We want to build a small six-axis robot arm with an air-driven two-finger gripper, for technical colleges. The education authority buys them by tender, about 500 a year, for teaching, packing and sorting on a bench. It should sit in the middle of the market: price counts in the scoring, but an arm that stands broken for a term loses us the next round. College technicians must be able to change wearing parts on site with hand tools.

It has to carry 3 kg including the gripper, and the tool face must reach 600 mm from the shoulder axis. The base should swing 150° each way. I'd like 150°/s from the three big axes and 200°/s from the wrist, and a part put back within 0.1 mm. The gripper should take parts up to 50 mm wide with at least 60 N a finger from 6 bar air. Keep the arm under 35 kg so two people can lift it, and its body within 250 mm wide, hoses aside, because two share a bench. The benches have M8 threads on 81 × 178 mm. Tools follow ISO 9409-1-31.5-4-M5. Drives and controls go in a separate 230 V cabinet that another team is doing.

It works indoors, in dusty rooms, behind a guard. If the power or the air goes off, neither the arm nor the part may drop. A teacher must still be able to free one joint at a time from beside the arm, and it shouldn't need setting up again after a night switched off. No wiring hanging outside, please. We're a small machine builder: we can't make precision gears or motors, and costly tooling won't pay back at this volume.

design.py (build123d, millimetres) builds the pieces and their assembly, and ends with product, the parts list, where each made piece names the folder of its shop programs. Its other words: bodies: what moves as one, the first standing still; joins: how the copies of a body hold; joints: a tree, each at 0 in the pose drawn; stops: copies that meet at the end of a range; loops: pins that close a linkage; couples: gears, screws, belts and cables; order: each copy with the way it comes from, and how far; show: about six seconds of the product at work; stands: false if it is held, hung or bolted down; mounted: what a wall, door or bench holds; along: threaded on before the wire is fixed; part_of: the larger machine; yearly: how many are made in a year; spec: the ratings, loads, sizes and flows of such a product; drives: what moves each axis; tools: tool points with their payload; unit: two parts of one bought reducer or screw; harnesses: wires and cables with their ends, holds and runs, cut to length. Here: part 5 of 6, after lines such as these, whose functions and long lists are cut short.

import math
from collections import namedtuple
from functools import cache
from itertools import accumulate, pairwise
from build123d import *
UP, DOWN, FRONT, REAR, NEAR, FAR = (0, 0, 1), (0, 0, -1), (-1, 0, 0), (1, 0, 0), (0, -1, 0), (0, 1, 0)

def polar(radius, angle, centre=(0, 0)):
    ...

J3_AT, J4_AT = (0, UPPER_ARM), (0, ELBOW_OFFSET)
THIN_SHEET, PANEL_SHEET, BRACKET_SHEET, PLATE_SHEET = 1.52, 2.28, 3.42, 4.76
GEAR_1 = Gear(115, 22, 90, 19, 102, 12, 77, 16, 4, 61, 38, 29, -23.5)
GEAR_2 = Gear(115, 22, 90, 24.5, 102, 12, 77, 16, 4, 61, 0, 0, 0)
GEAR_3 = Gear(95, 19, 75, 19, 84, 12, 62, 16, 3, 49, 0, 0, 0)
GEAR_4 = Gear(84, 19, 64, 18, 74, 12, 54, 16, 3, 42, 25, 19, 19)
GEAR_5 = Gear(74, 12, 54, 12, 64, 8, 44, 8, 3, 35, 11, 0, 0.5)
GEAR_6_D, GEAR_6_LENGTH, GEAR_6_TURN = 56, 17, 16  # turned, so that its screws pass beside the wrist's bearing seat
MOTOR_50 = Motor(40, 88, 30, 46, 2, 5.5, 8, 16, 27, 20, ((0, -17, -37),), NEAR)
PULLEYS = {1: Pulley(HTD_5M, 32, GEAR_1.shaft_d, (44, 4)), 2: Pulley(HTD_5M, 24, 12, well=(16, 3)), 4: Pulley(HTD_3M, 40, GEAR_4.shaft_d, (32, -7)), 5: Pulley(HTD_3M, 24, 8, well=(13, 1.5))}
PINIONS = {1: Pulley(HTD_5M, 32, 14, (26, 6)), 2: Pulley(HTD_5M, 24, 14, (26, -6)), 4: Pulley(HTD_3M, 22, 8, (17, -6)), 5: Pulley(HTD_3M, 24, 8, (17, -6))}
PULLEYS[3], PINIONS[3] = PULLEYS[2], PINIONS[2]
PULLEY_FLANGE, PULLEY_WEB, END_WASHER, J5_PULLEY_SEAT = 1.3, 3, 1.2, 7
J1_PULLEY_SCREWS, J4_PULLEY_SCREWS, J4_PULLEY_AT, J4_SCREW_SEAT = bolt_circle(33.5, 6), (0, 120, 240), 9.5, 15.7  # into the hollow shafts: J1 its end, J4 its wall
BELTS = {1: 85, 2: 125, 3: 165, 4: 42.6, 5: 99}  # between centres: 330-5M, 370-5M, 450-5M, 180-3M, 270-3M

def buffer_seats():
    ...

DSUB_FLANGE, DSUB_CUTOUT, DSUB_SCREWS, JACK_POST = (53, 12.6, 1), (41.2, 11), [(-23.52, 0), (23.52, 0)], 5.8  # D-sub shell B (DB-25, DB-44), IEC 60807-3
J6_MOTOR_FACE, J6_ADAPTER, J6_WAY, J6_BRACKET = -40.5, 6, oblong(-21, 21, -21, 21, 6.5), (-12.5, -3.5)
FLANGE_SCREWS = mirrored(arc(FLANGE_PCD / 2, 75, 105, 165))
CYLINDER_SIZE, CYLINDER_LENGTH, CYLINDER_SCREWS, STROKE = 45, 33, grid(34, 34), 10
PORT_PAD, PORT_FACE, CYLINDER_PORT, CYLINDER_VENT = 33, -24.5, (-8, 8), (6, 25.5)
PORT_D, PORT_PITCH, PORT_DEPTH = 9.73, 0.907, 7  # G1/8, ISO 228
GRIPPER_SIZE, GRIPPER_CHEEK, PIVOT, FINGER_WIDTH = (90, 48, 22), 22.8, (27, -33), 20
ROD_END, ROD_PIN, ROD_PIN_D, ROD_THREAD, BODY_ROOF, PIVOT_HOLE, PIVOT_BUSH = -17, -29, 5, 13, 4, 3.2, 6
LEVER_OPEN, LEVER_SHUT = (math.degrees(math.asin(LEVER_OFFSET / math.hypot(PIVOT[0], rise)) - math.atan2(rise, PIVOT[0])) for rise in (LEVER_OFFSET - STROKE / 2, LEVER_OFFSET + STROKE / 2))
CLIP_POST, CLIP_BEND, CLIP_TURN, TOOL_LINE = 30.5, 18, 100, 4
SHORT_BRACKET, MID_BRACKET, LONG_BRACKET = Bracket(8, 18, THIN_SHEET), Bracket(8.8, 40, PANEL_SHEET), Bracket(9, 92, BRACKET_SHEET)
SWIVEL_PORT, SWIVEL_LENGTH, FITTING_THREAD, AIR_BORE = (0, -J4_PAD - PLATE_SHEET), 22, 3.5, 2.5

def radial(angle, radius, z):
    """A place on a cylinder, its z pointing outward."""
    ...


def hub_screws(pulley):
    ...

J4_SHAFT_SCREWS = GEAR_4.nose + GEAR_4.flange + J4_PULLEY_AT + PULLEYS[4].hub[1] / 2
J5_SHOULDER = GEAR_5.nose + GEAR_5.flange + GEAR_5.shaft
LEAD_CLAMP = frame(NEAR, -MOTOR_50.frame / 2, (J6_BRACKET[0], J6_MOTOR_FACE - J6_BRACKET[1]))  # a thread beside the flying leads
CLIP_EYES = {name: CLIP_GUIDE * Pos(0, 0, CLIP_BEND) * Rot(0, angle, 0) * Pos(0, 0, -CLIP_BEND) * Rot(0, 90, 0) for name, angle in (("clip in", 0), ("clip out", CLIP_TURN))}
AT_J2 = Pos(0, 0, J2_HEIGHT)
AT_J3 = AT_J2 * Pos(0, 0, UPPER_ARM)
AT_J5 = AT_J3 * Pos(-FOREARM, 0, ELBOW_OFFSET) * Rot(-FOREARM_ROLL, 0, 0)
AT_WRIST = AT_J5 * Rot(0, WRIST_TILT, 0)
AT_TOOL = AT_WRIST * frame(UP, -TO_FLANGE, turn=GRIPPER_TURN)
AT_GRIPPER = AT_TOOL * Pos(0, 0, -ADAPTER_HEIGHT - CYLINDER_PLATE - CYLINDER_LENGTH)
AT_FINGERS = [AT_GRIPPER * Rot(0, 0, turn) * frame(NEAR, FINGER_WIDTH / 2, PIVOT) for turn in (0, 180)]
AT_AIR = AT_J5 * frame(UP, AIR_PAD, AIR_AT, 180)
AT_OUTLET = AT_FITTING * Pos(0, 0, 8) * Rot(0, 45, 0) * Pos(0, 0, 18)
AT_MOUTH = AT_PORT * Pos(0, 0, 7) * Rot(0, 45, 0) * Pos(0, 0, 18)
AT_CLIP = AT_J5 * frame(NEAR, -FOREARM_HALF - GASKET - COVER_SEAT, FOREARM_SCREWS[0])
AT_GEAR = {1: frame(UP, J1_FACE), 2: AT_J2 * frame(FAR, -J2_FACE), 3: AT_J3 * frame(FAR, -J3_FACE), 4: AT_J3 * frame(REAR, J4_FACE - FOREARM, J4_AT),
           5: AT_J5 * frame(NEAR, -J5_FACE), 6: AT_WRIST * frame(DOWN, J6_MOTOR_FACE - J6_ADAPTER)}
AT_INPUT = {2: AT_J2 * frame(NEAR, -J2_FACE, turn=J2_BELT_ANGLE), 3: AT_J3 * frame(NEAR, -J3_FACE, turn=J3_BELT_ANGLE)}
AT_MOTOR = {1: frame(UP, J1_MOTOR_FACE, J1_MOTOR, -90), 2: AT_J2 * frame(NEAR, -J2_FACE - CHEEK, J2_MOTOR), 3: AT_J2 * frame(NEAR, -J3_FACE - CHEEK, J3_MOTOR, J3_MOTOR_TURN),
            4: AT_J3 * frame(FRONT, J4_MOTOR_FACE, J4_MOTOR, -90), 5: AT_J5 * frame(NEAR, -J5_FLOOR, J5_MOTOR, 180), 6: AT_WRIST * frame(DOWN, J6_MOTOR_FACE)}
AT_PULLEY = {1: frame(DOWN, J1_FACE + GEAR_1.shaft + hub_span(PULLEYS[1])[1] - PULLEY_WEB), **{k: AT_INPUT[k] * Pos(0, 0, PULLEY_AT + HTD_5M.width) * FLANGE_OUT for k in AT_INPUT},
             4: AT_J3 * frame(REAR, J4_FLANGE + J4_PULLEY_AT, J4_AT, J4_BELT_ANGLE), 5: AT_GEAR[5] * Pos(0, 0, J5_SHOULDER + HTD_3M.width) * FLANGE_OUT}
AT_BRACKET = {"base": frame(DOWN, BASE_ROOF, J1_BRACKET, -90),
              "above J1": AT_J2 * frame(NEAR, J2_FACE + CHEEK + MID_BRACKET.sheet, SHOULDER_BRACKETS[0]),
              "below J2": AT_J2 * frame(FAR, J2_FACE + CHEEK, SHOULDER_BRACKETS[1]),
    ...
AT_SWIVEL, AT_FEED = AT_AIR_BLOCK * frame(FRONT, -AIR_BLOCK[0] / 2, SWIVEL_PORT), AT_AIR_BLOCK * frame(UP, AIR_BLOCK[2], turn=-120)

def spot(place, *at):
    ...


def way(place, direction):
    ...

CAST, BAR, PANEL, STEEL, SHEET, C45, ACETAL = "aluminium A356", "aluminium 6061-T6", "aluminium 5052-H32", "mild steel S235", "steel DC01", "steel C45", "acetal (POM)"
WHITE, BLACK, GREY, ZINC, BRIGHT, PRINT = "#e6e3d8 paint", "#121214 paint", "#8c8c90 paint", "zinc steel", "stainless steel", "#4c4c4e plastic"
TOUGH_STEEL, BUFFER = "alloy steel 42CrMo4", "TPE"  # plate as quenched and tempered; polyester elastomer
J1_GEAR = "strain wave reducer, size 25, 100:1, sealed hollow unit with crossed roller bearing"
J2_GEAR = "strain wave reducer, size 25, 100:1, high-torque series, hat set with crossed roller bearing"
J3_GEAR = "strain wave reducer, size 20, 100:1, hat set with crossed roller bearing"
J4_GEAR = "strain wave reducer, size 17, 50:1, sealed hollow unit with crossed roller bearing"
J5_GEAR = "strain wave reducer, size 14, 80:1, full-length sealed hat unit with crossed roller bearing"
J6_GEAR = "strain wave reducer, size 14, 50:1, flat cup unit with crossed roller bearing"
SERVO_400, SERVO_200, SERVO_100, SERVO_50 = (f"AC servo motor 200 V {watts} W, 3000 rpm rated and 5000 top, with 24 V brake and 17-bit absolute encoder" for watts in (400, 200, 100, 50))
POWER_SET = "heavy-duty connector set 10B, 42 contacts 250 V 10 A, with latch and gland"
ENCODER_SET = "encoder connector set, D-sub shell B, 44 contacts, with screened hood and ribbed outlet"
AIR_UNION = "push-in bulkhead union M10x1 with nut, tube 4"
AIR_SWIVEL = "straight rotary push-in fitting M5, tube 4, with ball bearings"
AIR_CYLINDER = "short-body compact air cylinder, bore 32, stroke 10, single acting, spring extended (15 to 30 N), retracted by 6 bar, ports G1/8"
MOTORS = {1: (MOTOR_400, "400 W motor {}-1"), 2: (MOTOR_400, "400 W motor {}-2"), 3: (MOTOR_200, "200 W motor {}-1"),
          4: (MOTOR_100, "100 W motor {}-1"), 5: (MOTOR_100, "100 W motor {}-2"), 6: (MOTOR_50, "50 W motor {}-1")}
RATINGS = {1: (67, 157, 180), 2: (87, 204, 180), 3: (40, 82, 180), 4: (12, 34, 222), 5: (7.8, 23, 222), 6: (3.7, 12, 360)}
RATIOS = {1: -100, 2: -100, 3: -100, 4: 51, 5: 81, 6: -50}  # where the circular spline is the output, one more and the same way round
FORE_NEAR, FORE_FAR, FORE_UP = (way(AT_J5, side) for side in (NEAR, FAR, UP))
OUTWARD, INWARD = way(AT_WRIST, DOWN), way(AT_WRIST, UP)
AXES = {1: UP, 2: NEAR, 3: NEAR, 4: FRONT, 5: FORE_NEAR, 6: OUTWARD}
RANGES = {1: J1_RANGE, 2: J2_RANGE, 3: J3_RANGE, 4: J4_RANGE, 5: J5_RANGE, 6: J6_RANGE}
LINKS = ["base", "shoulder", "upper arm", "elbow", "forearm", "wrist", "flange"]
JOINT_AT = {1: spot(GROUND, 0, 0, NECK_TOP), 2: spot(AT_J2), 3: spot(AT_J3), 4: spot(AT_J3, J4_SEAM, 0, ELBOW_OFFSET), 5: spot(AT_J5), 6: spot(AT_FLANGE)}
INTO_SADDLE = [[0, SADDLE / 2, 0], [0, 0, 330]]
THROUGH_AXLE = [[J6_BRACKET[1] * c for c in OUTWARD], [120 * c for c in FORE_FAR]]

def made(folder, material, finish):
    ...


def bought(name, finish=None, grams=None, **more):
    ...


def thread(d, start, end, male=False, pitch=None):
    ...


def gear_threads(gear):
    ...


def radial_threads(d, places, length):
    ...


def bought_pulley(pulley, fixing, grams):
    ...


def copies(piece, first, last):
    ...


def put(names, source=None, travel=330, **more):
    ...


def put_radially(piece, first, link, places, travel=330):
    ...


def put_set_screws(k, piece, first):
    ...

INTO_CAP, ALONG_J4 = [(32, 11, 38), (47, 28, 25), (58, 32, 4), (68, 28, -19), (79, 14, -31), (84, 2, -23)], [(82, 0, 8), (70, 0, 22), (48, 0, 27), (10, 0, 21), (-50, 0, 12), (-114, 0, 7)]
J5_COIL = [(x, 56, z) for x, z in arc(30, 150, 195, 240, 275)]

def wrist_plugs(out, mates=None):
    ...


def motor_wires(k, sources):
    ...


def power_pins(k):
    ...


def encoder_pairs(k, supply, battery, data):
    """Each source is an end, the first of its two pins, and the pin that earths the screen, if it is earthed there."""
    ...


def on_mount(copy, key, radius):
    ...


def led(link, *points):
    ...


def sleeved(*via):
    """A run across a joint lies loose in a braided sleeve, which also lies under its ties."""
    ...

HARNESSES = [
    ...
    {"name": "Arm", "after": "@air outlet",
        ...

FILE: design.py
     "runs": [["power", 110, [128, 14, 55], [120, 50, 50], "panel", 33, "to J1", 38, "base"],
              sleeved("base", 345, [-30, 32, 44], [-36, 0, 70], [0, 0, 106], [0, 2, 190], "above J1"),
              ["above J1", 43, "to J2", 60, "below J2"],
              sleeved("below J2", 195, *led(AT_J2, (0, 68, -18), (0, 46, 0), (3, 21, 22), (20, 21, 80)), "above J2"),
              ["above J2", 46, "to J3", 85, *led(AT_J2, (28, 78, 174)), "below J3"],
              sleeved("below J3", 230, *led(AT_J3, (5, 86, -22), (2, 66, 0), (-10, 36, 4), (-28, 20, 16), (-20, 2, 29)), "elbow"),
              ["elbow", 150, *led(AT_J3, *INTO_CAP), "behind J4"],
              sleeved("behind J4", 268, *led(AT_J3, *ALONG_J4), "forearm"),
              ["forearm", 29, "to J5"],
              ["signal", 120, [123, 10, 100], [120, 50, 76], "panel"],
              ["earth", 95, [128, 27, 68], [121, 38, 58], [112, 54, 51], "panel"],
              ["inlet", 110, [106, 52, 100], [112, 60, 66], "panel"],
              ["battery", 145, [70, 46, 82], [44, 52, 92], [38, 56, 70], [66, 54, 56], "to J1"],
              ["to J1", 110, [42, 38, 62], [36, 38, 100], [33, 44, 124], "base earth"],
              ["to J1", 50, [66, 46, 24], "motor1"], ["to J1", 70, [78, 48, 24], "brake1"], ["to J1", 75, [88, 48, 24], "encoder1"],
              ["to J2", 80, *led(AT_J2, (2, 66, -104), (0, 60, -126)), "motor2"], ["to J2", 70, *led(AT_J2, (4, 66, -100), (4, 60, -116)), "brake2"],
              ["to J2", 100, *led(AT_J2, (8, 66, -94), (6, 60, -105)), "encoder2"], ["to J2", 55, *led(AT_J2, (12, 60, -88), (10, 57, -101)), "shoulder earth"],
              ["to J3", 70, *led(AT_J2, (42, 68, 154), (53, 56, 142)), "motor3"], ["to J3", 70, *led(AT_J2, (41, 66, 158), (48, 52, 148)), "brake3"],
              ["to J3", 100, *led(AT_J2, (42, 66, 164), (46, 48, 158)), "encoder3"], ["to J3", 39, *led(AT_J2, (42, 70, 160)), "arm earth"],
              ["elbow", 43, "to J4", 31, "motor4"], ["to J4", 35, "brake4"], ["to J4", 36, "encoder4"],
              ["to J4", 120, *led(AT_J3, (46, 37, -8), (54, 36, -40), (63, 18, -56)), "elbow earth"],
              ["elbow", 50, *led(AT_J3, (30, 5, 40), (43, 15, 37)), "air block"],
              ["forearm", 140, *led(AT_J5, (134, -14, -6), (140, -40, 14), (126, -53, 20), (99, -54, 20)), "key"],
              ["to J5", 55, *led(AT_J5, (141, 44, 4)), "motor5"], ["to J5", 60, *led(AT_J5, (141, 44, -2)), "brake5"], ["to J5", 80, *led(AT_J5, (140, 42, 10), (150, 50, -2)), "encoder5"],
              ["to J5", 48, *led(AT_J5, (144, 38, 6)), "forearm earth"], ["to J5", 42, *led(AT_J5, (144, 39, -9)), "wrist earth"],
              ["to J5", 60, *led(AT_J5, (140, 44, -16), (134, 50, -32)), "motor6"], ["to J5", 50, *led(AT_J5, (140, 44, -16)), "brake6"],
              ["to J5", 100, *led(AT_J5, (140, 44, -16), (134, 50, -29)), "encoder6"]],
     "wires": [*(wire for k in MOTORS for wire in motor_wires(k, power_pins(k))),
               ["RELEASE_24V", "power.37", "key.1", "AWG26 PTFE flex 600 V orange", 0.35], ["RELEASE", "power.38", "key.2", "AWG26 PTFE flex 600 V violet", 0.35],
               ["RELEASE_0V", "power.39", "key.3", "AWG26 PTFE flex 600 V grey", 0.005],
               ["PE", "power.PE", "earth.1", "1.5 mm2 green-yellow"],
               *(["PE", f"{a}.1", f"{b}.1", "AWG18 PTFE flex 600 V green-yellow"] for a, b in pairwise(("earth", "base earth", "shoulder earth", "arm earth", "elbow earth", "forearm earth")))],
     "cables": [*(pair for k in MOTORS for pair in encoder_pairs(k, ("signal", 4 * k - 3, 24 + k), ("battery", 2 * k - 1, None), ("signal", 4 * k - 1, 24 + k))),
                {"kind": "PU hose 4x2.5", "d": 4, "from": "inlet", "to": "air block"}]},
    {"name": "Forearm air", "after": "@air outlet",
     "ends": {"swivel": {"on": "Air swivel sleeve-1", "by": "fitting", "at": spot(AT_SWIVEL, 0, 0, SWIVEL_LENGTH), "out": FRONT},
              "outlet": {"on": "Air outlet-1", "by": "fitting", "at": spot(AT_AIR, 0, 0, PLATE_SHEET - 9), "out": way(AT_AIR, DOWN)}},
     "runs": [["swivel", 239, *led(AT_J3, (-50, *J4_AT), (-114, *J4_AT)), *led(AT_J5, (160, 0, 4), (128, 0, 19), (115, 0, 30)), "outlet"]],
     "cables": [{"kind": "PA12 hose 4x2.5", "d": 4, "from": "swivel", "to": "outlet"}]},
    {"name": "Wrist", "after": "@air outlet",  # the J6 motor's own leads: tied on the wrist and on the forearm, with a loop round J5 between
     "ends": {"leads": {"on": "50 W motor stator-1", "by": "lead", "at": spot(AT_MOTOR[6], *MOTOR_50.sockets[0]), "out": FORE_FAR, "row": INWARD, "pitch": 0.4}, **wrist_plugs(FRONT, "Arm")},
     "holds": {"wrist": {"tie": "Short cable bracket-3", "at": spot(AT_BRACKET["wrist"], -J6_BRACKET[0], 0, SHORT_BRACKET.reach - 5), "along": FORE_FAR},
               "before J5": on_mount("Tie mount-3", "before J5", 3)},
     "runs": [["leads", 16.5, "wrist"], sleeved("wrist", 180, *led(AT_J5, (-4, 52, 8), *J5_COIL), "before J5"),
              ["before J5", 55, "motor6"], ["before J5", 50, "brake6"], ["before J5", 23, "encoder6"]],
     "wires": motor_wires(6, [f"leads.{pin}" for pin in range(1, 7)]),
     "cables": encoder_pairs(6, ("leads", 7, 13), ("leads", 9, None), ("leads", 11, 13))},
    {"name": "Tool line",
     "ends": {"outlet": {"on": "Air outlet-1", "by": "fitting", "at": spot(AT_OUTLET), "out": way(AT_OUTLET, UP)},
              "cylinder": {"on": "Cylinder elbow-1", "by": "fitting", "at": spot(AT_MOUTH), "out": way(AT_MOUTH, UP)}},
     "holds": {name: {"by": "Tool line clip-1", "at": spot(AT_CLIP * eye), "along": way(AT_CLIP * eye, DOWN)} for name, eye in CLIP_EYES.items()},
     "runs": [["outlet", 368, *led(AT_J5, (92, 24, 102), (108, 2, 126), (122, -44, 104), (100, -70, 61), (60, -74, 30), (20, -69, 17)), "clip in", 32.5, "clip out"],
              ["clip out", 440, *led(AT_J5, (-5, -150, 30), (15, -215, 15), (0, -135, -55)), "cylinder"]],  # the loop stands out to the near side, long enough for J5 and J6
     "cables": [{"kind": "black PU hose 4x2.5", "d": TOOL_LINE, "from": "outlet", "to": "cylinder"}]},
]

product = {
    "name": "Compact six-axis robot arm, 3 kg, with pneumatic gripper",
    "yearly": 500,
    "pieces": {
        "Base": made("base", CAST, BLACK),
        "J1 buffer": made("j1_buffer", BUFFER, "black plastic"),
        "J2 buffer": made("j2_buffer", BUFFER, "#e6e3d8 plastic"),
        "J3 buffer": made("j3_buffer", BUFFER, "black plastic"),
        "Stop slider": made("stop_slider", TOUGH_STEEL, "blackened steel"),
        "Stop block": made("stop_block", TOUGH_STEEL, "blackened steel"),
        "J1 face seal": made("j1_face_seal", "rubber NBR", "black rubber"),
        "Shoulder": made("shoulder", CAST, WHITE),
        "J1 cable tube": made("j1_cable_tube", ACETAL, "white plastic"),
        "Motor plate 60": made("motor_plate_60", STEEL, ZINC),
        "Long cable bracket": made("long_cable_bracket", STEEL, ZINC),
        "Upper arm": made("upper_arm", CAST, WHITE),
        "J2 cartridge": made("j2_cartridge", BAR, "aluminium"),
        "Input shaft": made("input_shaft", C45, "steel"),
        "Stub axle": made("stub_axle", C45, "blackened steel"),
        "Shaft spacer": made("shaft_spacer", C45, "steel"),
        "Mid cable bracket": made("mid_cable_bracket", STEEL, ZINC),
        "Short cable bracket": made("short_cable_bracket", STEEL, ZINC),
        "Elbow": made("elbow", CAST, WHITE),
        "J4 face seal": made("j4_face_seal", "rubber NBR", "black rubber"),
        "J4 motor bracket": made("j4_motor_bracket", STEEL, ZINC),
        "Air block": made("air_block", BAR, "aluminium"),
        "J3 cartridge": made("j3_cartridge", BAR, "aluminium"),
        "Forearm": made("forearm", CAST, WHITE),
        "J4 cable tube": made("j4_cable_tube", ACETAL, "white plastic"),
        "Access plate": made("access_plate", PANEL, WHITE),
        "Wrist": made("wrist", CAST, WHITE),
        "J5 face seal": made("j5_face_seal", "rubber NBR", "black rubber"),
        "Wrist stub axle": made("wrist_stub_axle", C45, "blackened steel"),
        "Motor plate 40": made("motor_plate_40", STEEL, ZINC),
        "Button board": made("button_board", "FR4", "green plastic"),
        "J6 motor adapter": made("j6_motor_adapter", BAR, "aluminium"),
        "Tool flange": made("tool_flange", C45, "nickel"),
        "Nose ring": made("nose_ring", BAR, "aluminium"),
        "Rear panel": made("rear_panel", STEEL, BLACK),
        "Air plate": made("air_plate", PANEL, WHITE),
        "Battery plate": made("battery_plate", PANEL, BLACK),
        "Battery board": made("battery_board", "FR4", "green plastic"),
        "Side plate": made("side_plate", PANEL, BLACK),
        "Top plate": made("top_plate", PANEL, BLACK),
        "Bottom plate": made("bottom_plate", SHEET, BLACK),
        "Side gasket": made("side_gasket", "foam", "light grey rubber"),
        "Rear gasket": made("rear_gasket", "foam", "light grey rubber"),
        "Top gasket": made("top_gasket", "foam", "light grey rubber"),
        "Bottom gasket": made("bottom_gasket", "foam", "light grey rubber"),
        "Shoulder gasket": made("shoulder_gasket", "foam", "light grey rubber"),
        "Shoulder belt cover": made("shoulder_belt_cover", "ABS", WHITE),
        "Shoulder cable cover": made("shoulder_cable_cover", "ABS", WHITE),
        "Kidney gasket": made("kidney_gasket", "foam", "light grey rubber"),
        "Kidney belt cover": made("kidney_belt_cover", "ABS", WHITE),
        "Kidney cable cover": made("kidney_cable_cover", "ABS", WHITE),
        "Forearm gasket": made("forearm_gasket", "foam", "light grey rubber"),
        "Forearm belt cover": made("forearm_belt_cover", "ABS", WHITE),
        "Brake release key": made("brake_release_key", "rubber NBR", "grey rubber"),
        "Forearm cable cover": made("forearm_cable_cover", "ABS", WHITE),
        "Cap gasket": made("cap_gasket", "foam", "light grey rubber"),
        "Elbow cap": made("elbow_cap", "ABS", WHITE),
        "Tool adapter": made("tool_adapter", BAR, "aluminium"),
        "Cylinder mount": made("cylinder_mount", BAR, "aluminium"),
        "Gripper body": made("gripper_body", "PETG", PRINT),
        "Finger": made("finger", "PETG", PRINT),
        "Finger lever": made("finger_lever", TOUGH_STEEL, "blackened steel"),
        "Rod clevis": made("rod_clevis", C45, "blackened steel"),
        "Tool line clip": made("tool_line_clip", "PETG", "white plastic"),
        "Cap screw M4x10": bought("ISO4762 M4x10"),
        "O-ring 90": bought("ORING 90x1.5"),
        "J1 circular spline": bought(J1_GEAR, "steel", 850, threads=gear_threads(GEAR_1)),
        "J1 flexspline": bought(J1_GEAR, "blackened steel", 950),
        "J1 wave generator": bought(J1_GEAR, "steel", 500, threads=[thread(3, (*s, GEAR_1.shaft), (*s, GEAR_1.shaft + 6)) for s in J1_PULLEY_SCREWS]),
        "Cap screw M4x30": bought("ISO4762 M4x30"),
        "Shoulder screw": bought("shoulder screw 5 x 8, M4, class 12.9", "blackened steel", 4, threads=[thread(4, (0, 0, 0), (0, 0, -8), True)]),
        "Cap screw M4x35": bought("ISO4762 M4x35"),
        "Pulley 5M32 bore 38": bought_pulley(PULLEYS[1], "bolted to the shaft's end", 40),
        "Pulley 5M32 bore 14": bought_pulley(PINIONS[1], "keyway, hub with two set screws", 60),
        "Pulley 5M24 bore 12": bought_pulley(PULLEYS[2], "keyway, counterbored", 28),
        "Pulley 5M24 bore 14": bought_pulley(PINIONS[2], "keyway, hub with two set screws", 33),
        "Pulley 3M40 bore 25": bought_pulley(PULLEYS[4], "hub bolted to the shaft", 20),
        "Pulley 3M22 bore 8": bought_pulley(PINIONS[4], "keyway, hub with two set screws", 9),
        "Pulley 3M24 bore 8": bought_pulley(PULLEYS[5], "keyway, counterbored", 7),
        "Pulley 3M24 with hub": bought_pulley(PINIONS[5], "keyway, hub with two set screws", 10),
        "Pulley screw M3x8": bought("ISO4762 M3x8"),
        "Pulley screw M3x6": bought("ISO7380 M3x6"),
        "Pulley screw M5x10": bought("ISO7380 M5x10"),
        "End washer M3": bought("wide washer 3.2 x 12 x 1", "steel", 1),
        "Cap screw M4x25": bought("ISO4762 M4x25"),
        "Cap screw M4x16": bought("ISO4762 M4x16"),
        "J1 belt": bought("HTD toothed belt 330-5M-9", "black rubber", 12, material="rubber CR"),
        "400 W motor stator": bought(SERVO_400, "black paint", 800),
        "400 W motor rotor": bought(SERVO_400, "steel", 300),
        "400 W motor brake": bought(SERVO_400, "aluminium", 380),
        "400 W motor encoder": bought(SERVO_400, "black plastic", 90),
        "Cap screw M4x12": bought("ISO4762 M4x12"),
        "Set screw M4x4": bought("ISO4026 M4x4"),
        "Washer M4": bought("ISO7089 M4"),
        "Cap screw M3x8": bought("ISO4762 M3x8"),

        "J2 circular spline": bought(J2_GEAR, "steel", 800, threads=gear_threads(GEAR_2)),
        "J2 flexspline": bought(J2_GEAR, "blackened steel", 900),
        "J2 lip seal": bought("radial lip seal 90 x 115 x 9", "black rubber", 25, material="rubber NBR"),
        "Bearing 6902 inner ring": bought("BEARING 6902"),
        "Bearing 6902 outer ring": bought("BEARING 6902"),
        "Circlip": bought("internal circlip DIN 472, 28 x 1.2", "blackened steel", 2, flexible=True, material="spring steel"),
        "J2 wave generator": bought(J2_GEAR, "steel", 220),
        "End washer": bought("washer ISO 7093 M5, 15 across", "steel", 1.5),
        "Cap screw M5x10": bought("ISO4762 M5x10"),
        "Cap screw M4x20": bought("ISO4762 M4x20"),
        "Wave washer 52": bought("bearing preload wave washer for a 52 bore, 1.5 high when free", "steel", 1, flexible=True, material="spring steel"),
        "Bearing 6808 inner ring": bought("sealed thin-section ball bearing 6808-2RS, 40 x 52 x 7", "steel", 13),
        "Bearing 6808 outer ring": bought("sealed thin-section ball bearing 6808-2RS, 40 x 52 x 7", "steel", 22),
        "Cap screw M3x10": bought("ISO4762 M3x10"),
        "Buffer washer": bought("ISO7089 M4", BRIGHT),
        "Buffer screw": bought("ISO7380 M4x10", BRIGHT),
        "J3 stop pin": bought("hardened pull dowel 12 m6 x 30", "steel", 25, material="bearing steel 100Cr6"),
        "Lock plug": bought("polyethylene plug for an 8 mm hole", "black plastic", 0.4),
        "Shaft seal": bought("radial lip seal 18 x 24 x 4", "black rubber", 2, material="rubber NBR"),
        "O-ring 62x1": bought("ORING 62x1"),
        "O-ring 50x1": bought("ORING 50x1"),
        "Key": bought("parallel key DIN 6885 B 4 x 4 x 8", "steel", 1),
        "J2 belt": bought("HTD toothed belt 370-5M-9", "black rubber", 13, material="rubber CR"),
        "O-ring 62": bought("ORING 62x1.5"),
        "J4 circular spline": bought(J4_GEAR, "steel", 380, threads=gear_threads(GEAR_4)),
        "J4 flexspline": bought(J4_GEAR, "blackened steel", 420),
        "J4 wave generator": bought(J4_GEAR, "steel", 200, threads=radial_threads(3, [radial(angle, GEAR_4.shaft_d / 2, J4_SHAFT_SCREWS) for angle in J4_PULLEY_SCREWS], 3)),
        "Set screw M3x3": bought("ISO4026 M3x3"),
        "Cap screw M3x25": bought("ISO4762 M3x25"),
        "J4 belt": bought("HTD toothed belt 180-3M-6", "black rubber", 3, material="rubber CR"),
        "Tie mount": bought("screw-down cable tie mount, nylon", "white plastic", 1),
        "Button screw M3x6": bought("ISO7380 M3x6", BRIGHT),
        "Air block screw": bought("ISO4762 M3x25"),
        "Air block elbow": bought("push-in elbow M5, tube 4", "nickel", 4, threads=[thread(5, (0, 0, 0), (0, 0, -FITTING_THREAD), True)]),
        "Air swivel stem": bought(AIR_SWIVEL, "nickel", 3, threads=[thread(5, (0, 0, 0), (0, 0, -FITTING_THREAD), True)]),
        "Air swivel sleeve": bought(AIR_SWIVEL, "nickel", 7),
        "100 W motor stator": bought(SERVO_100, "black paint", 300),
        "100 W motor rotor": bought(SERVO_100, "steel", 100),
        "100 W motor brake": bought(SERVO_100, "aluminium", 190),
        "100 W motor encoder": bought(SERVO_100, "black plastic", 50),
        "Set screw M3x5": bought("ISO4026 M3x5"),
        "O-ring 72": bought("ORING 72x1.5"),
        "J3 circular spline": bought(J3_GEAR, "steel", 520, threads=gear_threads(GEAR_3)),
        "J3 flexspline": bought(J3_GEAR, "blackened steel", 590),
        "J3 lip seal": bought("radial lip seal 75 x 95 x 9", "black rubber", 25, material="rubber NBR"),
        "J3 wave generator": bought(J3_GEAR, "steel", 130),
        "Cap screw M3x20": bought("ISO4762 M3x20"),
        "200 W motor stator": bought(SERVO_200, "black paint", 560),
        "200 W motor rotor": bought(SERVO_200, "steel", 220),
        "200 W motor brake": bought(SERVO_200, "aluminium", 380),
        "200 W motor encoder": bought(SERVO_200, "black plastic", 90),
        "J3 belt": bought("HTD toothed belt 450-5M-9", "black rubber", 16, material="rubber CR"),
        "Cap screw M3x12": bought("ISO4762 M3x12"),
        "J5 circular spline": bought(J5_GEAR, "steel", 220, threads=gear_threads(GEAR_5)),
        "J5 flexspline": bought(J5_GEAR, "blackened steel", 230),
        "J5 wave generator": bought(J5_GEAR, "steel", 80, threads=[thread(3, (0, 0, J5_SHOULDER + J5_PULLEY_SEAT), (0, 0, J5_SHOULDER))]),
        "Cap screw M3x18": bought("ISO4762 M3x18"),
        "Wave washer 58": bought("bearing preload wave washer for a 58 bore, 1.5 high when free", "steel", 1, flexible=True, material="spring steel"),
        "Bearing 6809 inner ring": bought("sealed thin-section ball bearing 6809-2RS, 45 x 58 x 7", "steel", 13),
        "Bearing 6809 outer ring": bought("sealed thin-section ball bearing 6809-2RS, 45 x 58 x 7", "steel", 22),
        "Board spacer": bought("nylon spacer 3.2 x 6 x 6", "white plastic", 0.1),
        "J5 belt": bought("HTD toothed belt 270-3M-6", "black rubber", 4, material="rubber CR"),
        "J6 shaft seal": bought("radial lip seal 8 x 15 x 3", "black rubber", 1, material="rubber NBR"),
        "50 W motor stator": bought(SERVO_50, "black paint", 210, threads=radial_threads(3, [LEAD_CLAMP], 6)),
        "50 W motor rotor": bought(SERVO_50, "steel", 70),
        "50 W motor brake": bought(SERVO_50, "aluminium", 150),
        "50 W motor encoder": bought(SERVO_50, "black plastic", 40),
        "J6 wave generator": bought(J6_GEAR, "steel", 35, threads=[thread(3, (8, 0, 7.8), (3.5, 0, 7.8))]),
        "O-ring 38": bought("ORING 38x1.5"),
        "J6 circular spline": bought(J6_GEAR, "blackened steel", 170),
        "J6 flexspline": bought(J6_GEAR, "steel", 75, threads=[thread(3, (*s, GEAR_6_LENGTH), (*s, GEAR_6_LENGTH - 7)) for s in FLANGE_SCREWS]),
        "O-ring 40": bought("ORING 40x1.5"),
        "Cap screw M3x35": bought("ISO4762 M3x35"),
        "Clinch nut M4": bought("CLINCH M4"),
        "Cap screw M3x6": bought("ISO4762 M3x6"),
        "Cap screw M3x40": bought("ISO4762 M3x40"),
        "Earth screw": bought("ISO7380 M4x6", ZINC),
        "Blanking screw": bought("ISO4026 M4x4", BRIGHT),
        "Jack post": bought("D-sub jack post M3, 5 across flats", "nickel", 1, threads=[thread(3, (0, 0, 0), (0, 0, -7), True), thread(3, (0, 0, JACK_POST), (0, 0, 1))]),
        "Nut M3": bought("ISO4032 M3"),
        "Plug lock screw": bought("ISO4762 M3x40"),
        "Earth stud": bought("STUD M4x10"),
        "Lock nut M4": bought("ISO10511 M4"),
        "Power socket housing": bought(POWER_SET, GREY, 90),
        "Power socket insert": bought(POWER_SET, "black plastic", 70),
        "Encoder socket": bought(ENCODER_SET, "black plastic", 20),
        "Button screw M3x8": bought("ISO7380 M3x8", BRIGHT),
        "Air inlet": bought(AIR_UNION, "nickel", 10, threads=[thread(10, (0, 0, PANEL_SHEET), (0, 0, -6), True, 1)]),
        "Air inlet nut": bought(AIR_UNION, "nickel", 2, threads=[thread(10, (0, 0, 0), (0, 0, 3), False, 1)]),
        "Air outlet": bought("45 degree push-in bulkhead elbow M8, tube 4 on both sides", "nickel", 14, threads=[thread(8, (0, 0, 0), (0, 0, -9), True)]),
        "Thin nut M8": bought("ISO4035 M8"),
        "Button screw M3x10": bought("ISO7380 M3x10", BRIGHT),
        "Standoff": bought("STANDOFF M3x8"),
        "Cover screw M3x10": bought("ISO4762 M3x10", BRIGHT),
        "Power plug hood": bought(POWER_SET, GREY, 190),
        "Power plug gland": bought(POWER_SET, "light grey plastic", 30),
        "Power plug latch": bought(POWER_SET, ZINC, 30),
        "Latch handle": bought(POWER_SET, "black plastic", 15),
        "Encoder plug": bought(ENCODER_SET, "black plastic", 60),
        "Set screw M6x16": bought("ISO4026 M6x16", BRIGHT),
        "Table bolt": bought("hexagon socket bolt M8 of the work table", BRIGHT, 15, hosted=True),
        "Tool dowel": bought("ISO2338 5x20"),
        "Cylinder body": bought(AIR_CYLINDER, "aluminium", 130, threads=[thread(PORT_D, (PORT_FACE, *s), (PORT_FACE + PORT_DEPTH, *s), pitch=PORT_PITCH) for s in (CYLINDER_PORT, CYLINDER_VENT)]),
        "Piston": bought(AIR_CYLINDER, "steel", 55, threads=[thread(8, (0, 0, ROD_END), (0, 0, ROD_END + ROD_THREAD))]),
        "Cap screw M4x45": bought("ISO4762 M4x45"),
        "Rod pin": bought("hardened dowel ISO 8734, 5 m6 x 20", "steel", 3, material="bearing steel 100Cr6"),
        "Lever pin": bought("ISO2338 4x20", BRIGHT),
        "Pivot bush": bought("brass sleeve 3.2 x 6 x 20", "brass", 3.4, material="brass C360"),
        "Finger pad": bought("self-adhesive rubber grip strip 18 x 48 x 2.5", "black rubber", 3, material="rubber NBR"),
        "Cap screw M3x50": bought("ISO4762 M3x50", BRIGHT),
        "Lock nut M3": bought("ISO10511 M3"),
        "Insert M3": bought("INSERT M3x4"),
        "Cylinder elbow": bought("45 degree push-in elbow G1/8, tube 4", "nickel", 12, threads=[thread(PORT_D, (0, 0, 0), (0, 0, -5), True, PORT_PITCH)]),
        "Breather": bought("flat sintered breather plug G1/8", "brass", 5, threads=[thread(PORT_D, (0, 0, 0), (0, 0, -5), True, PORT_PITCH)]),
        "Button screw M4x8": bought("ISO7380 M4x8", BRIGHT),
        "Shoulder line keeper": bought("bendable coated wire clip with an M3 eye", "dark grey plastic", 4),
        "Arm line keeper": bought("bendable coated wire clip with an M3 eye", "dark grey plastic", 4),
        "Forearm line keeper": bought("bendable coated wire clip with an M3 eye", "dark grey plastic", 4),
    },
    "bodies": {
        "base": ["Base-1"],
        "shoulder": ["Shoulder-1", "400 W motor brake-2", "400 W motor encoder-2", "400 W motor stator-2", "Bearing 6808 inner ring-1",
            *copies("Bearing 6902 outer ring", 1, 2), *copies("Cap screw M3x10", 1, 6), *copies("Cap screw M3x8", 2, 3), "Cap screw M3x8-20",
            *copies("Cap screw M4x12", 5, 12), *copies("Cap screw M4x20", 1, 16), *copies("Cap screw M4x30", 1, 10), "Circlip-1", *copies("Cover screw M3x10", 1, 16),
            "J1 cable tube-1", "J1 flexspline-1", "J2 belt-1", "J2 cartridge-1", "J2 circular spline-1", "Mid cable bracket-1", "Motor plate 60-2", "O-ring 90-1",
            "Short cable bracket-1", "Shoulder belt cover-1", "Shoulder cable cover-1", *copies("Shoulder gasket", 1, 2), "Shoulder line keeper-1", "Stop block-1",
            "Stub axle-1", *copies("Washer M4", 5, 8), *copies("Cap screw M4x35", 1, 2), "O-ring 62x1-1", "Shaft seal-1", "Earth screw-1",
            *copies("J2 buffer", 1, 2), *copies("Buffer washer", 1, 4), *copies("Buffer screw", 1, 4), "Lock plug-1"],
        "J1 input": ["J1 wave generator-1", "Pulley 5M32 bore 38-1", *copies("Pulley screw M3x8", 1, 6)],
        "J1 rotor": ["400 W motor rotor-1", "Pulley 5M32 bore 14-1", *copies("Set screw M4x4", 1, 2)],
        "upper arm": ["Upper arm-1", "200 W motor brake-1", "200 W motor encoder-1", "200 W motor stator-1", "Arm line keeper-1", "Bearing 6808 inner ring-2",
            "Bearing 6808 outer ring-1", *copies("Bearing 6902 outer ring", 3, 4), *copies("Cap screw M3x10", 7, 12), *copies("Cap screw M3x20", 1, 16),
            *copies("Cap screw M3x8", 4, 5), "Cap screw M3x8-21", *copies("Cap screw M4x12", 15, 22), *copies("Cap screw M4x30", 11, 22), "Circlip-2",
            *copies("Cover screw M3x10", 17, 32), "J2 flexspline-1", "J2 lip seal-1", "J3 belt-1", "J3 cartridge-1", "J3 circular spline-1", "Kidney belt cover-1",
            "Kidney cable cover-1", *copies("Kidney gasket", 1, 2), "Mid cable bracket-2", "Motor plate 60-3", "O-ring 90-2", "Short cable bracket-2", "J3 stop pin-1",
            "Stub axle-2", *copies("Washer M4", 11, 14), "Wave washer 52-1", "O-ring 50x1-1", "Shaft seal-2", "Earth screw-2", "Lock plug-2"],
        "J2 input": [*copies("Bearing 6902 inner ring", 1, 2), "Cap screw M5x10-1", *copies("End washer", 1, 2), "Input shaft-1", "J2 wave generator-1", "Key-1", "Pulley 5M24 bore 12-1",
            "Pulley screw M5x10-1", "Shaft spacer-1"],
        "J2 rotor": ["400 W motor rotor-2", "Pulley 5M24 bore 14-1", *copies("Set screw M4x4", 3, 4)],
        "elbow": ["Elbow-1", "100 W motor brake-1", "100 W motor encoder-1", "100 W motor stator-1", "Bearing 6808 outer ring-2", *copies("Button screw M3x6", 1, 2), "Cap gasket-1",
            *copies("Cap screw M3x25", 1, 24), *copies("Cap screw M4x10", 1, 2), *copies("Cap screw M4x12", 13, 14), *copies("Cover screw M3x10", 46, 49),
            "Elbow cap-1", "J3 flexspline-1", "J3 lip seal-1", "J4 belt-1", "J4 face seal-1", "J4 flexspline-1", "J4 motor bracket-1", "O-ring 62-1", "O-ring 72-1",
            *copies("Tie mount", 1, 2), *copies("Washer M4", 9, 10), "Wave washer 52-2", *copies("J3 buffer", 1, 2), "Earth screw-3", "Blanking screw-1",
            "Air block-1", *copies("Air block screw", 1, 2), "Air block elbow-1", "Air swivel stem-1"],
        "forearm": ["J4 circular spline-1", "100 W motor brake-2", "100 W motor encoder-2", "100 W motor stator-2", "Access plate-1", "Air outlet-1", "Air plate-1",
            "Bearing 6809 inner ring-1", *copies("Board spacer", 1, 2), "Brake release key-1", "Button board-1", *copies("Button screw M3x10", 1, 4),
            *copies("Button screw M3x6", 3, 7), *copies("Cap screw M3x12", 25, 26), *copies("Cap screw M3x12", 1, 16), *copies("Cap screw M3x18", 1, 8),
            "Cap screw M3x40-1", *copies("Cap screw M3x8", 6, 12), "Cap screw M3x8-22", *copies("Cap screw M4x10", 3, 4), *copies("Cap screw M4x12", 23, 26),
            *copies("Cover screw M3x10", 33, 45), "Forearm-1", "Forearm belt cover-1", "Forearm cable cover-1", *copies("Forearm gasket", 1, 2),
            "Forearm line keeper-1", "J4 cable tube-1", "J5 belt-1", "J5 flexspline-1", "Mid cable bracket-3", "Motor plate 40-1", "Thin nut M8-1", "Tie mount-3",
            "Tool line clip-1", *copies("Washer M4", 15, 18), "Wrist stub axle-1", *copies("Earth screw", 4, 5), "Blanking screw-2", "Air swivel sleeve-1"],
        "J4 input": ["J4 wave generator-1", "Pulley 3M40 bore 25-1", *copies("Pulley screw M3x6", 1, 3)],
        "J4 rotor": ["100 W motor rotor-1", "Pulley 3M22 bore 8-1", *copies("Set screw M3x3", 1, 2)],
        "J3 input": [*copies("Bearing 6902 inner ring", 3, 4), "Cap screw M5x10-2", *copies("End washer", 3, 4), "Input shaft-2", "J3 wave generator-1", "Key-2", "Pulley 5M24 bore 12-2",
            "Pulley screw M5x10-2", "Shaft spacer-2"],
        "J3 rotor": ["200 W motor rotor-1", "Pulley 5M24 bore 14-2", *copies("Set screw M4x4", 5, 6)],
        "wrist": ["Wrist-1", "50 W motor brake-1", "50 W motor encoder-1", "50 W motor stator-1", "Bearing 6809 outer ring-1", *copies("Cap screw M3x12", 17, 24),
            *copies("Cap screw M3x35", 1, 4), *copies("Cap screw M4x10", 5, 6), "J5 circular spline-1", "J5 face seal-1", "J6 circular spline-1",
            "J6 motor adapter-1", "J6 shaft seal-1", "Nose ring-1", "O-ring 38-1", "O-ring 40-1", "Wave washer 58-1", "Short cable bracket-3", "Cap screw M3x6-1"],
        "J5 input": ["J5 wave generator-1", "Pulley 3M24 bore 8-1", "End washer M3-1", "Pulley screw M3x6-4"],
        "J5 rotor": ["100 W motor rotor-2", "Pulley 3M24 with hub-1", *copies("Set screw M3x3", 3, 4)],
        "J6 rotor": ["50 W motor rotor-1", "J6 wave generator-1", "Set screw M3x5-1"],
        "flange": ["J6 flexspline-1", *copies("Button screw M3x6", 12, 13), *copies("Cap screw M3x10", 13, 18), *copies("Cap screw M3x50", 1, 2),
            *copies("Cap screw M4x45", 1, 4), *copies("Cap screw M5x10", 3, 6), "Cylinder body-1", "Cylinder elbow-1", "Cylinder mount-1", "Gripper body-1",
            *copies("Insert M3", 1, 2), *copies("Lock nut M3", 1, 2), *copies("Button screw M4x8", 1, 3), "Tool adapter-1", "Tool dowel-1", "Tool flange-1",
            *copies("Washer M4", 19, 22), "Breather-1"],
        "piston": ["Piston-1", "Rod clevis-1", "Rod pin-1"],
        "far finger": ["Finger-1", "Finger pad-1", "Finger lever-1", "Pivot bush-1", "Lever pin-1"],
        "near finger": ["Finger-2", "Finger pad-2", "Finger lever-2", "Pivot bush-2", "Lever pin-2"],
    },
    "joins": [
        ["J1 face seal-1", "Base-1", "glue"], ["J1 cable tube-1", "Shoulder-1", "press"], ["J2 lip seal-1", "Upper arm-1", "press"],
        ["Shaft seal-1", "J2 cartridge-1", "press"], ["Circlip-1", "J2 cartridge-1", "snap"],
        ["Bearing 6902 inner ring-1", "Input shaft-1", "press"], ["Bearing 6902 inner ring-2", "Input shaft-1", "press"], ["Bearing 6808 inner ring-1", "Stub axle-1", "press"],
        ["J4 face seal-1", "Elbow-1", "glue"], ["J3 lip seal-1", "Elbow-1", "press"],
        ["J3 buffer-1", "Elbow-1", "glue"], ["J3 buffer-2", "Elbow-1", "glue"], ["Shaft seal-2", "J3 cartridge-1", "press"], ["Circlip-2", "J3 cartridge-1", "snap"],
        ["Bearing 6902 inner ring-3", "Input shaft-2", "press"], ["Bearing 6902 inner ring-4", "Input shaft-2", "press"], ["Bearing 6808 inner ring-2", "Stub axle-2", "press"],
        ["Lock plug-1", "Shoulder-1", "press"], ["Lock plug-2", "Upper arm-1", "press"],
        ["J3 stop pin-1", "Upper arm-1", "press"], ["J4 cable tube-1", "Forearm-1", "press"], ["J5 face seal-1", "Wrist-1", "glue"], ["J6 shaft seal-1", "J6 motor adapter-1", "press"],
        ["Bearing 6809 inner ring-1", "Wrist stub axle-1", "press"], ["Clinch nut M4-1", "Rear panel-1", "press"], ["Clinch nut M4-2", "Rear panel-1", "press"],
        ["Clinch nut M4-3", "Rear panel-1", "press"], ["Clinch nut M4-4", "Rear panel-1", "press"], ["J1 buffer-1", "Base-1", "glue"], ["J1 buffer-2", "Base-1", "glue"],
        ["Earth stud-1", "Rear panel-1", "press"], ["Standoff-1", "Battery plate-1", "press"], ["Standoff-2", "Battery plate-1", "press"],
        ["Standoff-3", "Battery plate-1", "press"], ["Standoff-4", "Battery plate-1", "press"], ["Brake release key-1", "Forearm belt cover-1", "glue"],
        ["Tool dowel-1", "Tool adapter-1", "press"], ["Rod pin-1", "Rod clevis-1", "press"], ["Finger pad-1", "Finger-1", "glue"], ["Finger pad-2", "Finger-2", "glue"],
        ["Insert M3-1", "Gripper body-1", "press"], ["Insert M3-2", "Gripper body-1", "press"],
        *[[f"{piece}-{k}", f"Finger lever-{k}", "press"] for k in (1, 2) for piece in ("Pivot bush", "Lever pin")],
    ],
    "joints": [
        *[{"name": f"J{k}", "type": "hinge", "on": LINKS[k - 1], "moves": LINKS[k], "at": JOINT_AT[k], "axis": AXES[k], "range": RANGES[k]} for k in AXES],
        *[{"name": f"J{k} input", "type": "hinge", "on": LINKS[k - 1], "moves": f"J{k} input", "at": spot(AT_GEAR[k]), "axis": AXES[k]} for k in BELTS],
        *[{"name": f"J{k} rotor", "type": "hinge", "on": LINKS[k - 1], "moves": f"J{k} rotor", "at": spot(AT_MOTOR[k]), "axis": AXES[k]} for k in AXES],
        {"name": "grip", "type": "slide", "on": "flange", "moves": "piston", "at": spot(AT_GRIPPER), "axis": INWARD, "range": [0, STROKE]},
        *[{"name": name, "type": "hinge", "on": "flange", "moves": name, "at": spot(place, 0, 0, FINGER_WIDTH / 2), "axis": way(place, DOWN), "range": [0, round(LEVER_OPEN - LEVER_SHUT, 2)]}
          for name, place in zip(("far finger", "near finger"), AT_FINGERS)],
    ],
    "stops": [{"joint": "grip", "at": at, "between": ["Piston-1", "Cylinder body-1"]} for at in (0, STROKE)],
    "loops": [{"type": "slot", "between": [name, "piston"], "at": spot(AT_GRIPPER, 0, 0, ROD_PIN), "axis": way(place, UP), "along": way(place, (*polar(-1, LEVER_OPEN), 0))}
              for name, place in zip(("far finger", "near finger"), AT_FINGERS)],
    "couples": [
        *[{"follows": f"J{k} input" if k in BELTS else f"J{k} rotor", "drive": f"J{k}", "ratio": ratio, "unit": True,
           "between": [f"J{k} wave generator-1", f"J{k} flexspline-1" if ratio < 0 else f"J{k} circular spline-1"]} for k, ratio in RATIOS.items()],
        {"follows": "J1 rotor", "drive": "J1 input", "between": ["Pulley 5M32 bore 14-1", "Pulley 5M32 bore 38-1"], "belt": "J1 belt-1"},
        {"follows": "J2 rotor", "drive": "J2 input", "between": ["Pulley 5M24 bore 14-1", "Pulley 5M24 bore 12-1"], "belt": "J2 belt-1"},
        {"follows": "J3 rotor", "drive": "J3 input", "between": ["Pulley 5M24 bore 14-2", "Pulley 5M24 bore 12-2"], "belt": "J3 belt-1"},
        {"follows": "J4 rotor", "drive": "J4 input", "between": ["Pulley 3M22 bore 8-1", "Pulley 3M40 bore 25-1"], "belt": "J4 belt-1"},
        {"follows": "J5 rotor", "drive": "J5 input", "between": ["Pulley 3M24 with hub-1", "Pulley 3M24 bore 8-1"], "belt": "J5 belt-1"},
    ],
    "drives": [
        *[{"joint": f"J{k}", "by": [MOTORS[k][1].format("stator"), MOTORS[k][1].format("rotor")], "rated": rated, "peak": peak, "speed": speed, "brake": True}
          for k, (rated, peak, speed) in RATINGS.items()],
        {"joint": "grip", "by": ["Cylinder body-1", "Piston-1"], "rated": 300, "peak": 330, "speed": 100},  # 362 N at 6 bar, less the spring, and less the seals
    ],
    "tools": [{"on": "Tool flange-1", "at": spot(AT_TOOL), "payload_kg": 3}],
    "harnesses": HARNESSES,
    # Black cap screws are class 12.9; these and all set screws take medium thread locker. Cover screws are tightened to 0.3 N m.
    # J2, J3: the link is lowered until the gear's nose lies in the saddle, the gear is turned to two guide studs in the cheek's holes, and the stub axle takes the far side.
    # Only then does the wave generator go in; the axle's screws are tightened last. Belts are tensioned with a spring balance on the motor, and checked by their note.
    # The clevis is tightened against the rod's flats in the open, and turned with the rod until its gap faces the fingers; the gripper body then goes over it.
    "order": [
        put(["Base-1"]), put([*copies("Set screw M6x16", 1, 2)], UP), put([*copies("J1 buffer", 1, 2)], UP), put(["Stop slider-1"], UP),
        put([*copies("Shoulder screw", 1, 2)], UP), put(["Top gasket-1"], UP), put(["Top plate-1"], UP), put([*copies("Button screw M3x8", 9, 12)], UP), put(["J1 face seal-1"], UP),
        {"group": "shoulder", "steps": [
            put(["Shoulder-1"]), put(["J1 cable tube-1"], DOWN), put(["O-ring 90-1"], DOWN), put(["J1 circular spline-1", "J1 flexspline-1", "J1 wave generator-1"], DOWN),
            put([*copies("Cap screw M4x30", 1, 10)], DOWN), put(["Stop block-1"], DOWN), put([*copies("Cap screw M4x35", 1, 2)], DOWN), put(["Pulley 5M32 bore 38-1"], DOWN),
            put([*copies("Pulley screw M3x8", 1, 6)], DOWN)]},
        put(["@shoulder"], UP), put([*copies("Cap screw M4x25", 1, 9), *copies("Cap screw M4x16", 1, 7)], DOWN), put(["J1 belt-1"], DOWN),
        {"group": "J1 motor", "steps": [
            put(["Motor plate 60-1"]), put(["400 W motor stator-1", "400 W motor rotor-1", "400 W motor brake-1", "400 W motor encoder-1"], DOWN),
            put([*copies("Cap screw M4x12", 1, 4)], DOWN), put(["Pulley 5M32 bore 14-1"], UP), *put_set_screws(1, "Set screw M4x4", 1)]},
        put(["@J1 motor"], DOWN), put([*copies("Washer M4", 1, 4)], DOWN), put([*copies("Cap screw M4x16", 8, 11)], DOWN),
        put(["Long cable bracket-1"], path=[[0, 0, -26], [0, -20, 0], [0, 0, -150]]), put(["Cap screw M3x8-1"], DOWN),
        *[put(names, way(seat, UP)) for k, seat in enumerate(buffer_seats(), 1)
          for names in ([f"J2 buffer-{k}"], copies("Buffer washer", 2 * k - 1, 2 * k), copies("Buffer screw", 2 * k - 1, 2 * k))],
        {"group": "upper arm", "steps": [
            put(["Upper arm-1"]), put(["O-ring 90-2"], NEAR), put(["J2 circular spline-1", "J2 flexspline-1"], NEAR), put([*copies("Cap screw M4x30", 11, 22)], NEAR),
            put(["J2 lip seal-1"], NEAR)]},
        put(["@upper arm"], path=INTO_SADDLE), put(["Wave washer 52-1"], FAR),
        {"group": "J2 support", "steps": [
            put(["Stub axle-1"]), put(["Bearing 6808 inner ring-1", "Bearing 6808 outer ring-1"], NEAR)]},
        put(["@J2 support"], FAR),
        {"group": "J2 input", "steps": [
            put(["J2 cartridge-1"]), put(["Bearing 6902 inner ring-1", "Bearing 6902 outer ring-1"], FAR), put(["Bearing 6902 inner ring-2", "Bearing 6902 outer ring-2"], FAR),
            put(["Circlip-1"], FAR), put(["Input shaft-1"], FAR), put(["J2 wave generator-1"], FAR), put(["End washer-1"], FAR), put(["Cap screw M5x10-1"], FAR),
            put(["O-ring 62x1-1"], FAR), put(["Shaft seal-1"], NEAR)]},
        put(["@J2 input"], NEAR), put([*copies("Cap screw M4x20", 1, 16)], NEAR), put([*copies("Cap screw M3x10", 1, 6)], FAR),
        {"group": "J2 motor", "steps": [
            put(["Motor plate 60-2"]), put(["400 W motor stator-2", "400 W motor rotor-2", "400 W motor brake-2", "400 W motor encoder-2"], FAR),
            put([*copies("Cap screw M4x12", 5, 8)], FAR), put(["Pulley 5M24 bore 14-1"], NEAR), *put_set_screws(2, "Set screw M4x4", 3)]},
        put(["@J2 motor"], NEAR), put([*copies("Washer M4", 5, 8)], NEAR), put([*copies("Cap screw M4x12", 9, 12)], NEAR), put(["Shaft spacer-1"], NEAR),
        put(["Key-1"], way(AT_INPUT[2], FRONT), 15), put(["J2 belt-1"], NEAR), put(["Pulley 5M24 bore 12-1"], NEAR), put(["End washer-2"], NEAR),
        put(["Pulley screw M5x10-1"], NEAR), put(["Mid cable bracket-1"], FAR), put(["Cap screw M3x8-2"], FAR),
        put(["Short cable bracket-1"], FAR), put(["Cap screw M3x8-3"], FAR),
        {"group": "elbow", "steps": [
            put(["Elbow-1"]), put([*copies("J3 buffer", 1, 2)], FAR), put(["O-ring 62-1"], FRONT),
            {"group": "J4 gear", "steps": [
                put(["J4 circular spline-1", "J4 flexspline-1", "J4 wave generator-1"]), put(["Pulley 3M40 bore 25-1"], REAR),
                *put_radially("Pulley screw M3x6", 1, AT_PULLEY[4], hub_screws(PULLEYS[4]))]},
            put(["@J4 gear"], FRONT), put([*copies("Cap screw M3x25", 1, 12)], FRONT), put(["J4 face seal-1"], FRONT), put(["J4 belt-1"], REAR),
            {"group": "J4 motor", "steps": [
                put(["J4 motor bracket-1"]), put([*copies("Tie mount", 1, 2)], FAR), put([*copies("Button screw M3x6", 1, 2)], FAR), put(["Air block-1"], FAR),
                put([*copies("Air block screw", 1, 2)], FAR), put(["Air block elbow-1"], FAR), put(["Air swivel stem-1", "Air swivel sleeve-1"], FRONT, 12),
                put(["100 W motor stator-1", "100 W motor rotor-1", "100 W motor brake-1", "100 W motor encoder-1"], REAR), put([*copies("Cap screw M4x10", 1, 2)], REAR),
                put(["Pulley 3M22 bore 8-1"], FRONT), *put_set_screws(4, "Set screw M3x3", 1)]},
            put(["@J4 motor"], path=[[60, 0, 0], [0, 0, 4], [200, 0, 0]]), put([*copies("Washer M4", 9, 10)], FAR), put([*copies("Cap screw M4x12", 13, 14)], FAR),
            put(["O-ring 72-1"], NEAR), put(["J3 circular spline-1", "J3 flexspline-1"], NEAR), put([*copies("Cap screw M3x25", 13, 24)], NEAR), put(["J3 lip seal-1"], NEAR)]},
        put(["@elbow"], path=INTO_SADDLE), put(["Wave washer 52-2"], FAR),
        {"group": "J3 support", "steps": [
            put(["Stub axle-2"]), put(["Bearing 6808 inner ring-2", "Bearing 6808 outer ring-2"], NEAR)]},
        put(["@J3 support"], FAR),
        {"group": "J3 input", "steps": [
            put(["J3 cartridge-1"]), put(["Bearing 6902 inner ring-3", "Bearing 6902 outer ring-3"], FAR), put(["Bearing 6902 inner ring-4", "Bearing 6902 outer ring-4"], FAR),
            put(["Circlip-2"], FAR), put(["Input shaft-2"], FAR), put(["J3 wave generator-1"], FAR), put(["End washer-3"], FAR), put(["Cap screw M5x10-2"], FAR),
            put(["O-ring 50x1-1"], FAR), put(["Shaft seal-2"], NEAR)]},
        put(["@J3 input"], NEAR), put([*copies("Cap screw M3x20", 1, 16)], NEAR), put([*copies("Cap screw M3x10", 7, 12)], FAR), put(["J3 stop pin-1"], FAR),
        {"group": "J3 motor", "steps": [
            put(["Motor plate 60-3"]), put(["200 W motor stator-1", "200 W motor rotor-1", "200 W motor brake-1", "200 W motor encoder-1"], FAR),
            put([*copies("Cap screw M4x12", 15, 18)], FAR), put(["Pulley 5M24 bore 14-2"], NEAR), *put_set_screws(3, "Set screw M4x4", 5)]},
        put(["@J3 motor"], NEAR), put([*copies("Washer M4", 11, 14)], NEAR), put([*copies("Cap screw M4x12", 19, 22)], NEAR), put(["Shaft spacer-2"], NEAR),
        put(["Key-2"], way(AT_INPUT[3], FRONT), 15), put(["J3 belt-1"], NEAR), put(["Pulley 5M24 bore 12-2"], NEAR), put(["End washer-4"], NEAR),
        put(["Pulley screw M5x10-2"], NEAR), put(["Mid cable bracket-2"], FAR), put(["Cap screw M3x8-4"], FAR),
        put(["Short cable bracket-2"], FAR), put(["Cap screw M3x8-5"], FAR), put([*copies("Lock plug", 1, 2)], FAR),
        {"group": "forearm", "steps": [
            put(["Forearm-1"]), put(["J4 cable tube-1"], REAR)]},
        put(["@forearm"], FRONT), put([*copies("Cap screw M3x12", 1, 16)], FRONT), put(["Access plate-1"], FRONT), put([*copies("Button screw M3x6", 3, 6)], FRONT),
        {"group": "wrist", "steps": [
            put(["Wrist-1"]), put(["J5 face seal-1"], FORE_NEAR)]},
        put(["@wrist"], FRONT), put(["J5 circular spline-1", "J5 flexspline-1", "J5 wave generator-1"], FORE_NEAR), put([*copies("Cap screw M3x18", 1, 8)], FORE_NEAR),
        put([*copies("Cap screw M3x12", 17, 24)], FORE_FAR), put(["Wave washer 58-1"], FORE_FAR),
        {"group": "J5 support", "steps": [
            put(["Wrist stub axle-1"]), put(["Bearing 6809 inner ring-1", "Bearing 6809 outer ring-1"], FORE_NEAR)]},
        put(["@J5 support"], FORE_FAR), put([*copies("Cap screw M3x8", 6, 11)], FORE_FAR),
        {"group": "J5 motor", "steps": [
            put(["Motor plate 40-1"]), put(["100 W motor stator-2", "100 W motor rotor-2", "100 W motor brake-2", "100 W motor encoder-2"], FORE_FAR),
            put([*copies("Cap screw M4x10", 3, 4)], FORE_FAR), put(["Pulley 3M24 with hub-1"], FORE_NEAR), *put_set_screws(5, "Set screw M3x3", 3)]},
        put(["@J5 motor"], FORE_NEAR), put([*copies("Washer M4", 15, 18)], FORE_NEAR), put([*copies("Cap screw M4x12", 23, 26)], FORE_NEAR),
        put([*copies("Board spacer", 1, 2)], FORE_NEAR), put(["Button board-1"], FORE_NEAR), put([*copies("Cap screw M3x12", 25, 26)], FORE_NEAR),
        put(["J5 belt-1"], FORE_NEAR), put(["Pulley 3M24 bore 8-1"], FORE_NEAR), put(["End washer M3-1"], FORE_NEAR), put(["Pulley screw M3x6-4"], FORE_NEAR), put(["Mid cable bracket-3"], FORE_FAR),
        put(["Cap screw M3x8-12"], FORE_FAR), put(["Tie mount-3"], FORE_FAR), put(["Button screw M3x6-7"], FORE_FAR),
        {"group": "J6 motor", "steps": [
            put(["J6 motor adapter-1"]), put(["J6 shaft seal-1"], OUTWARD), put(["50 W motor stator-1", "50 W motor rotor-1", "50 W motor brake-1", "50 W motor encoder-1"], INWARD),
            put([*copies("Cap screw M4x10", 5, 6)], INWARD), put(["J6 wave generator-1"], OUTWARD), put(["Set screw M3x5-1"], way(AT_WRIST, REAR))]},
        put(["@J6 motor"], OUTWARD), put(["O-ring 38-1"], OUTWARD), put(["J6 circular spline-1", "J6 flexspline-1"], OUTWARD), put(["Tool flange-1"], OUTWARD),
        put([*copies("Cap screw M3x10", 13, 18)], OUTWARD),
        {"group": "nose ring", "steps": [
            put(["Nose ring-1"]), put(["O-ring 40-1"], INWARD)]},
        put(["@nose ring"], OUTWARD), put([*copies("Cap screw M3x35", 1, 4)], OUTWARD), put(["Short cable bracket-3"], path=THROUGH_AXLE), put(["Cap screw M3x6-1"], FORE_FAR),
        {"group": "air outlet", "steps": [
            put(["Air plate-1"]), put(["Air outlet-1"], FORE_UP), put(["Thin nut M8-1"], way(AT_AIR, DOWN))]},
        put(["@air outlet"], FORE_UP), put([*copies("Button screw M3x10", 1, 4)], FORE_UP),
        put([*copies("Earth screw", 1, 2)], FAR), put(["Earth screw-3"], REAR), put([*copies("Earth screw", 4, 5)], FORE_FAR), put(["Earth screw-6"], DOWN),
        put(["Blanking screw-1"], UP), put(["Blanking screw-2"], FORE_UP),
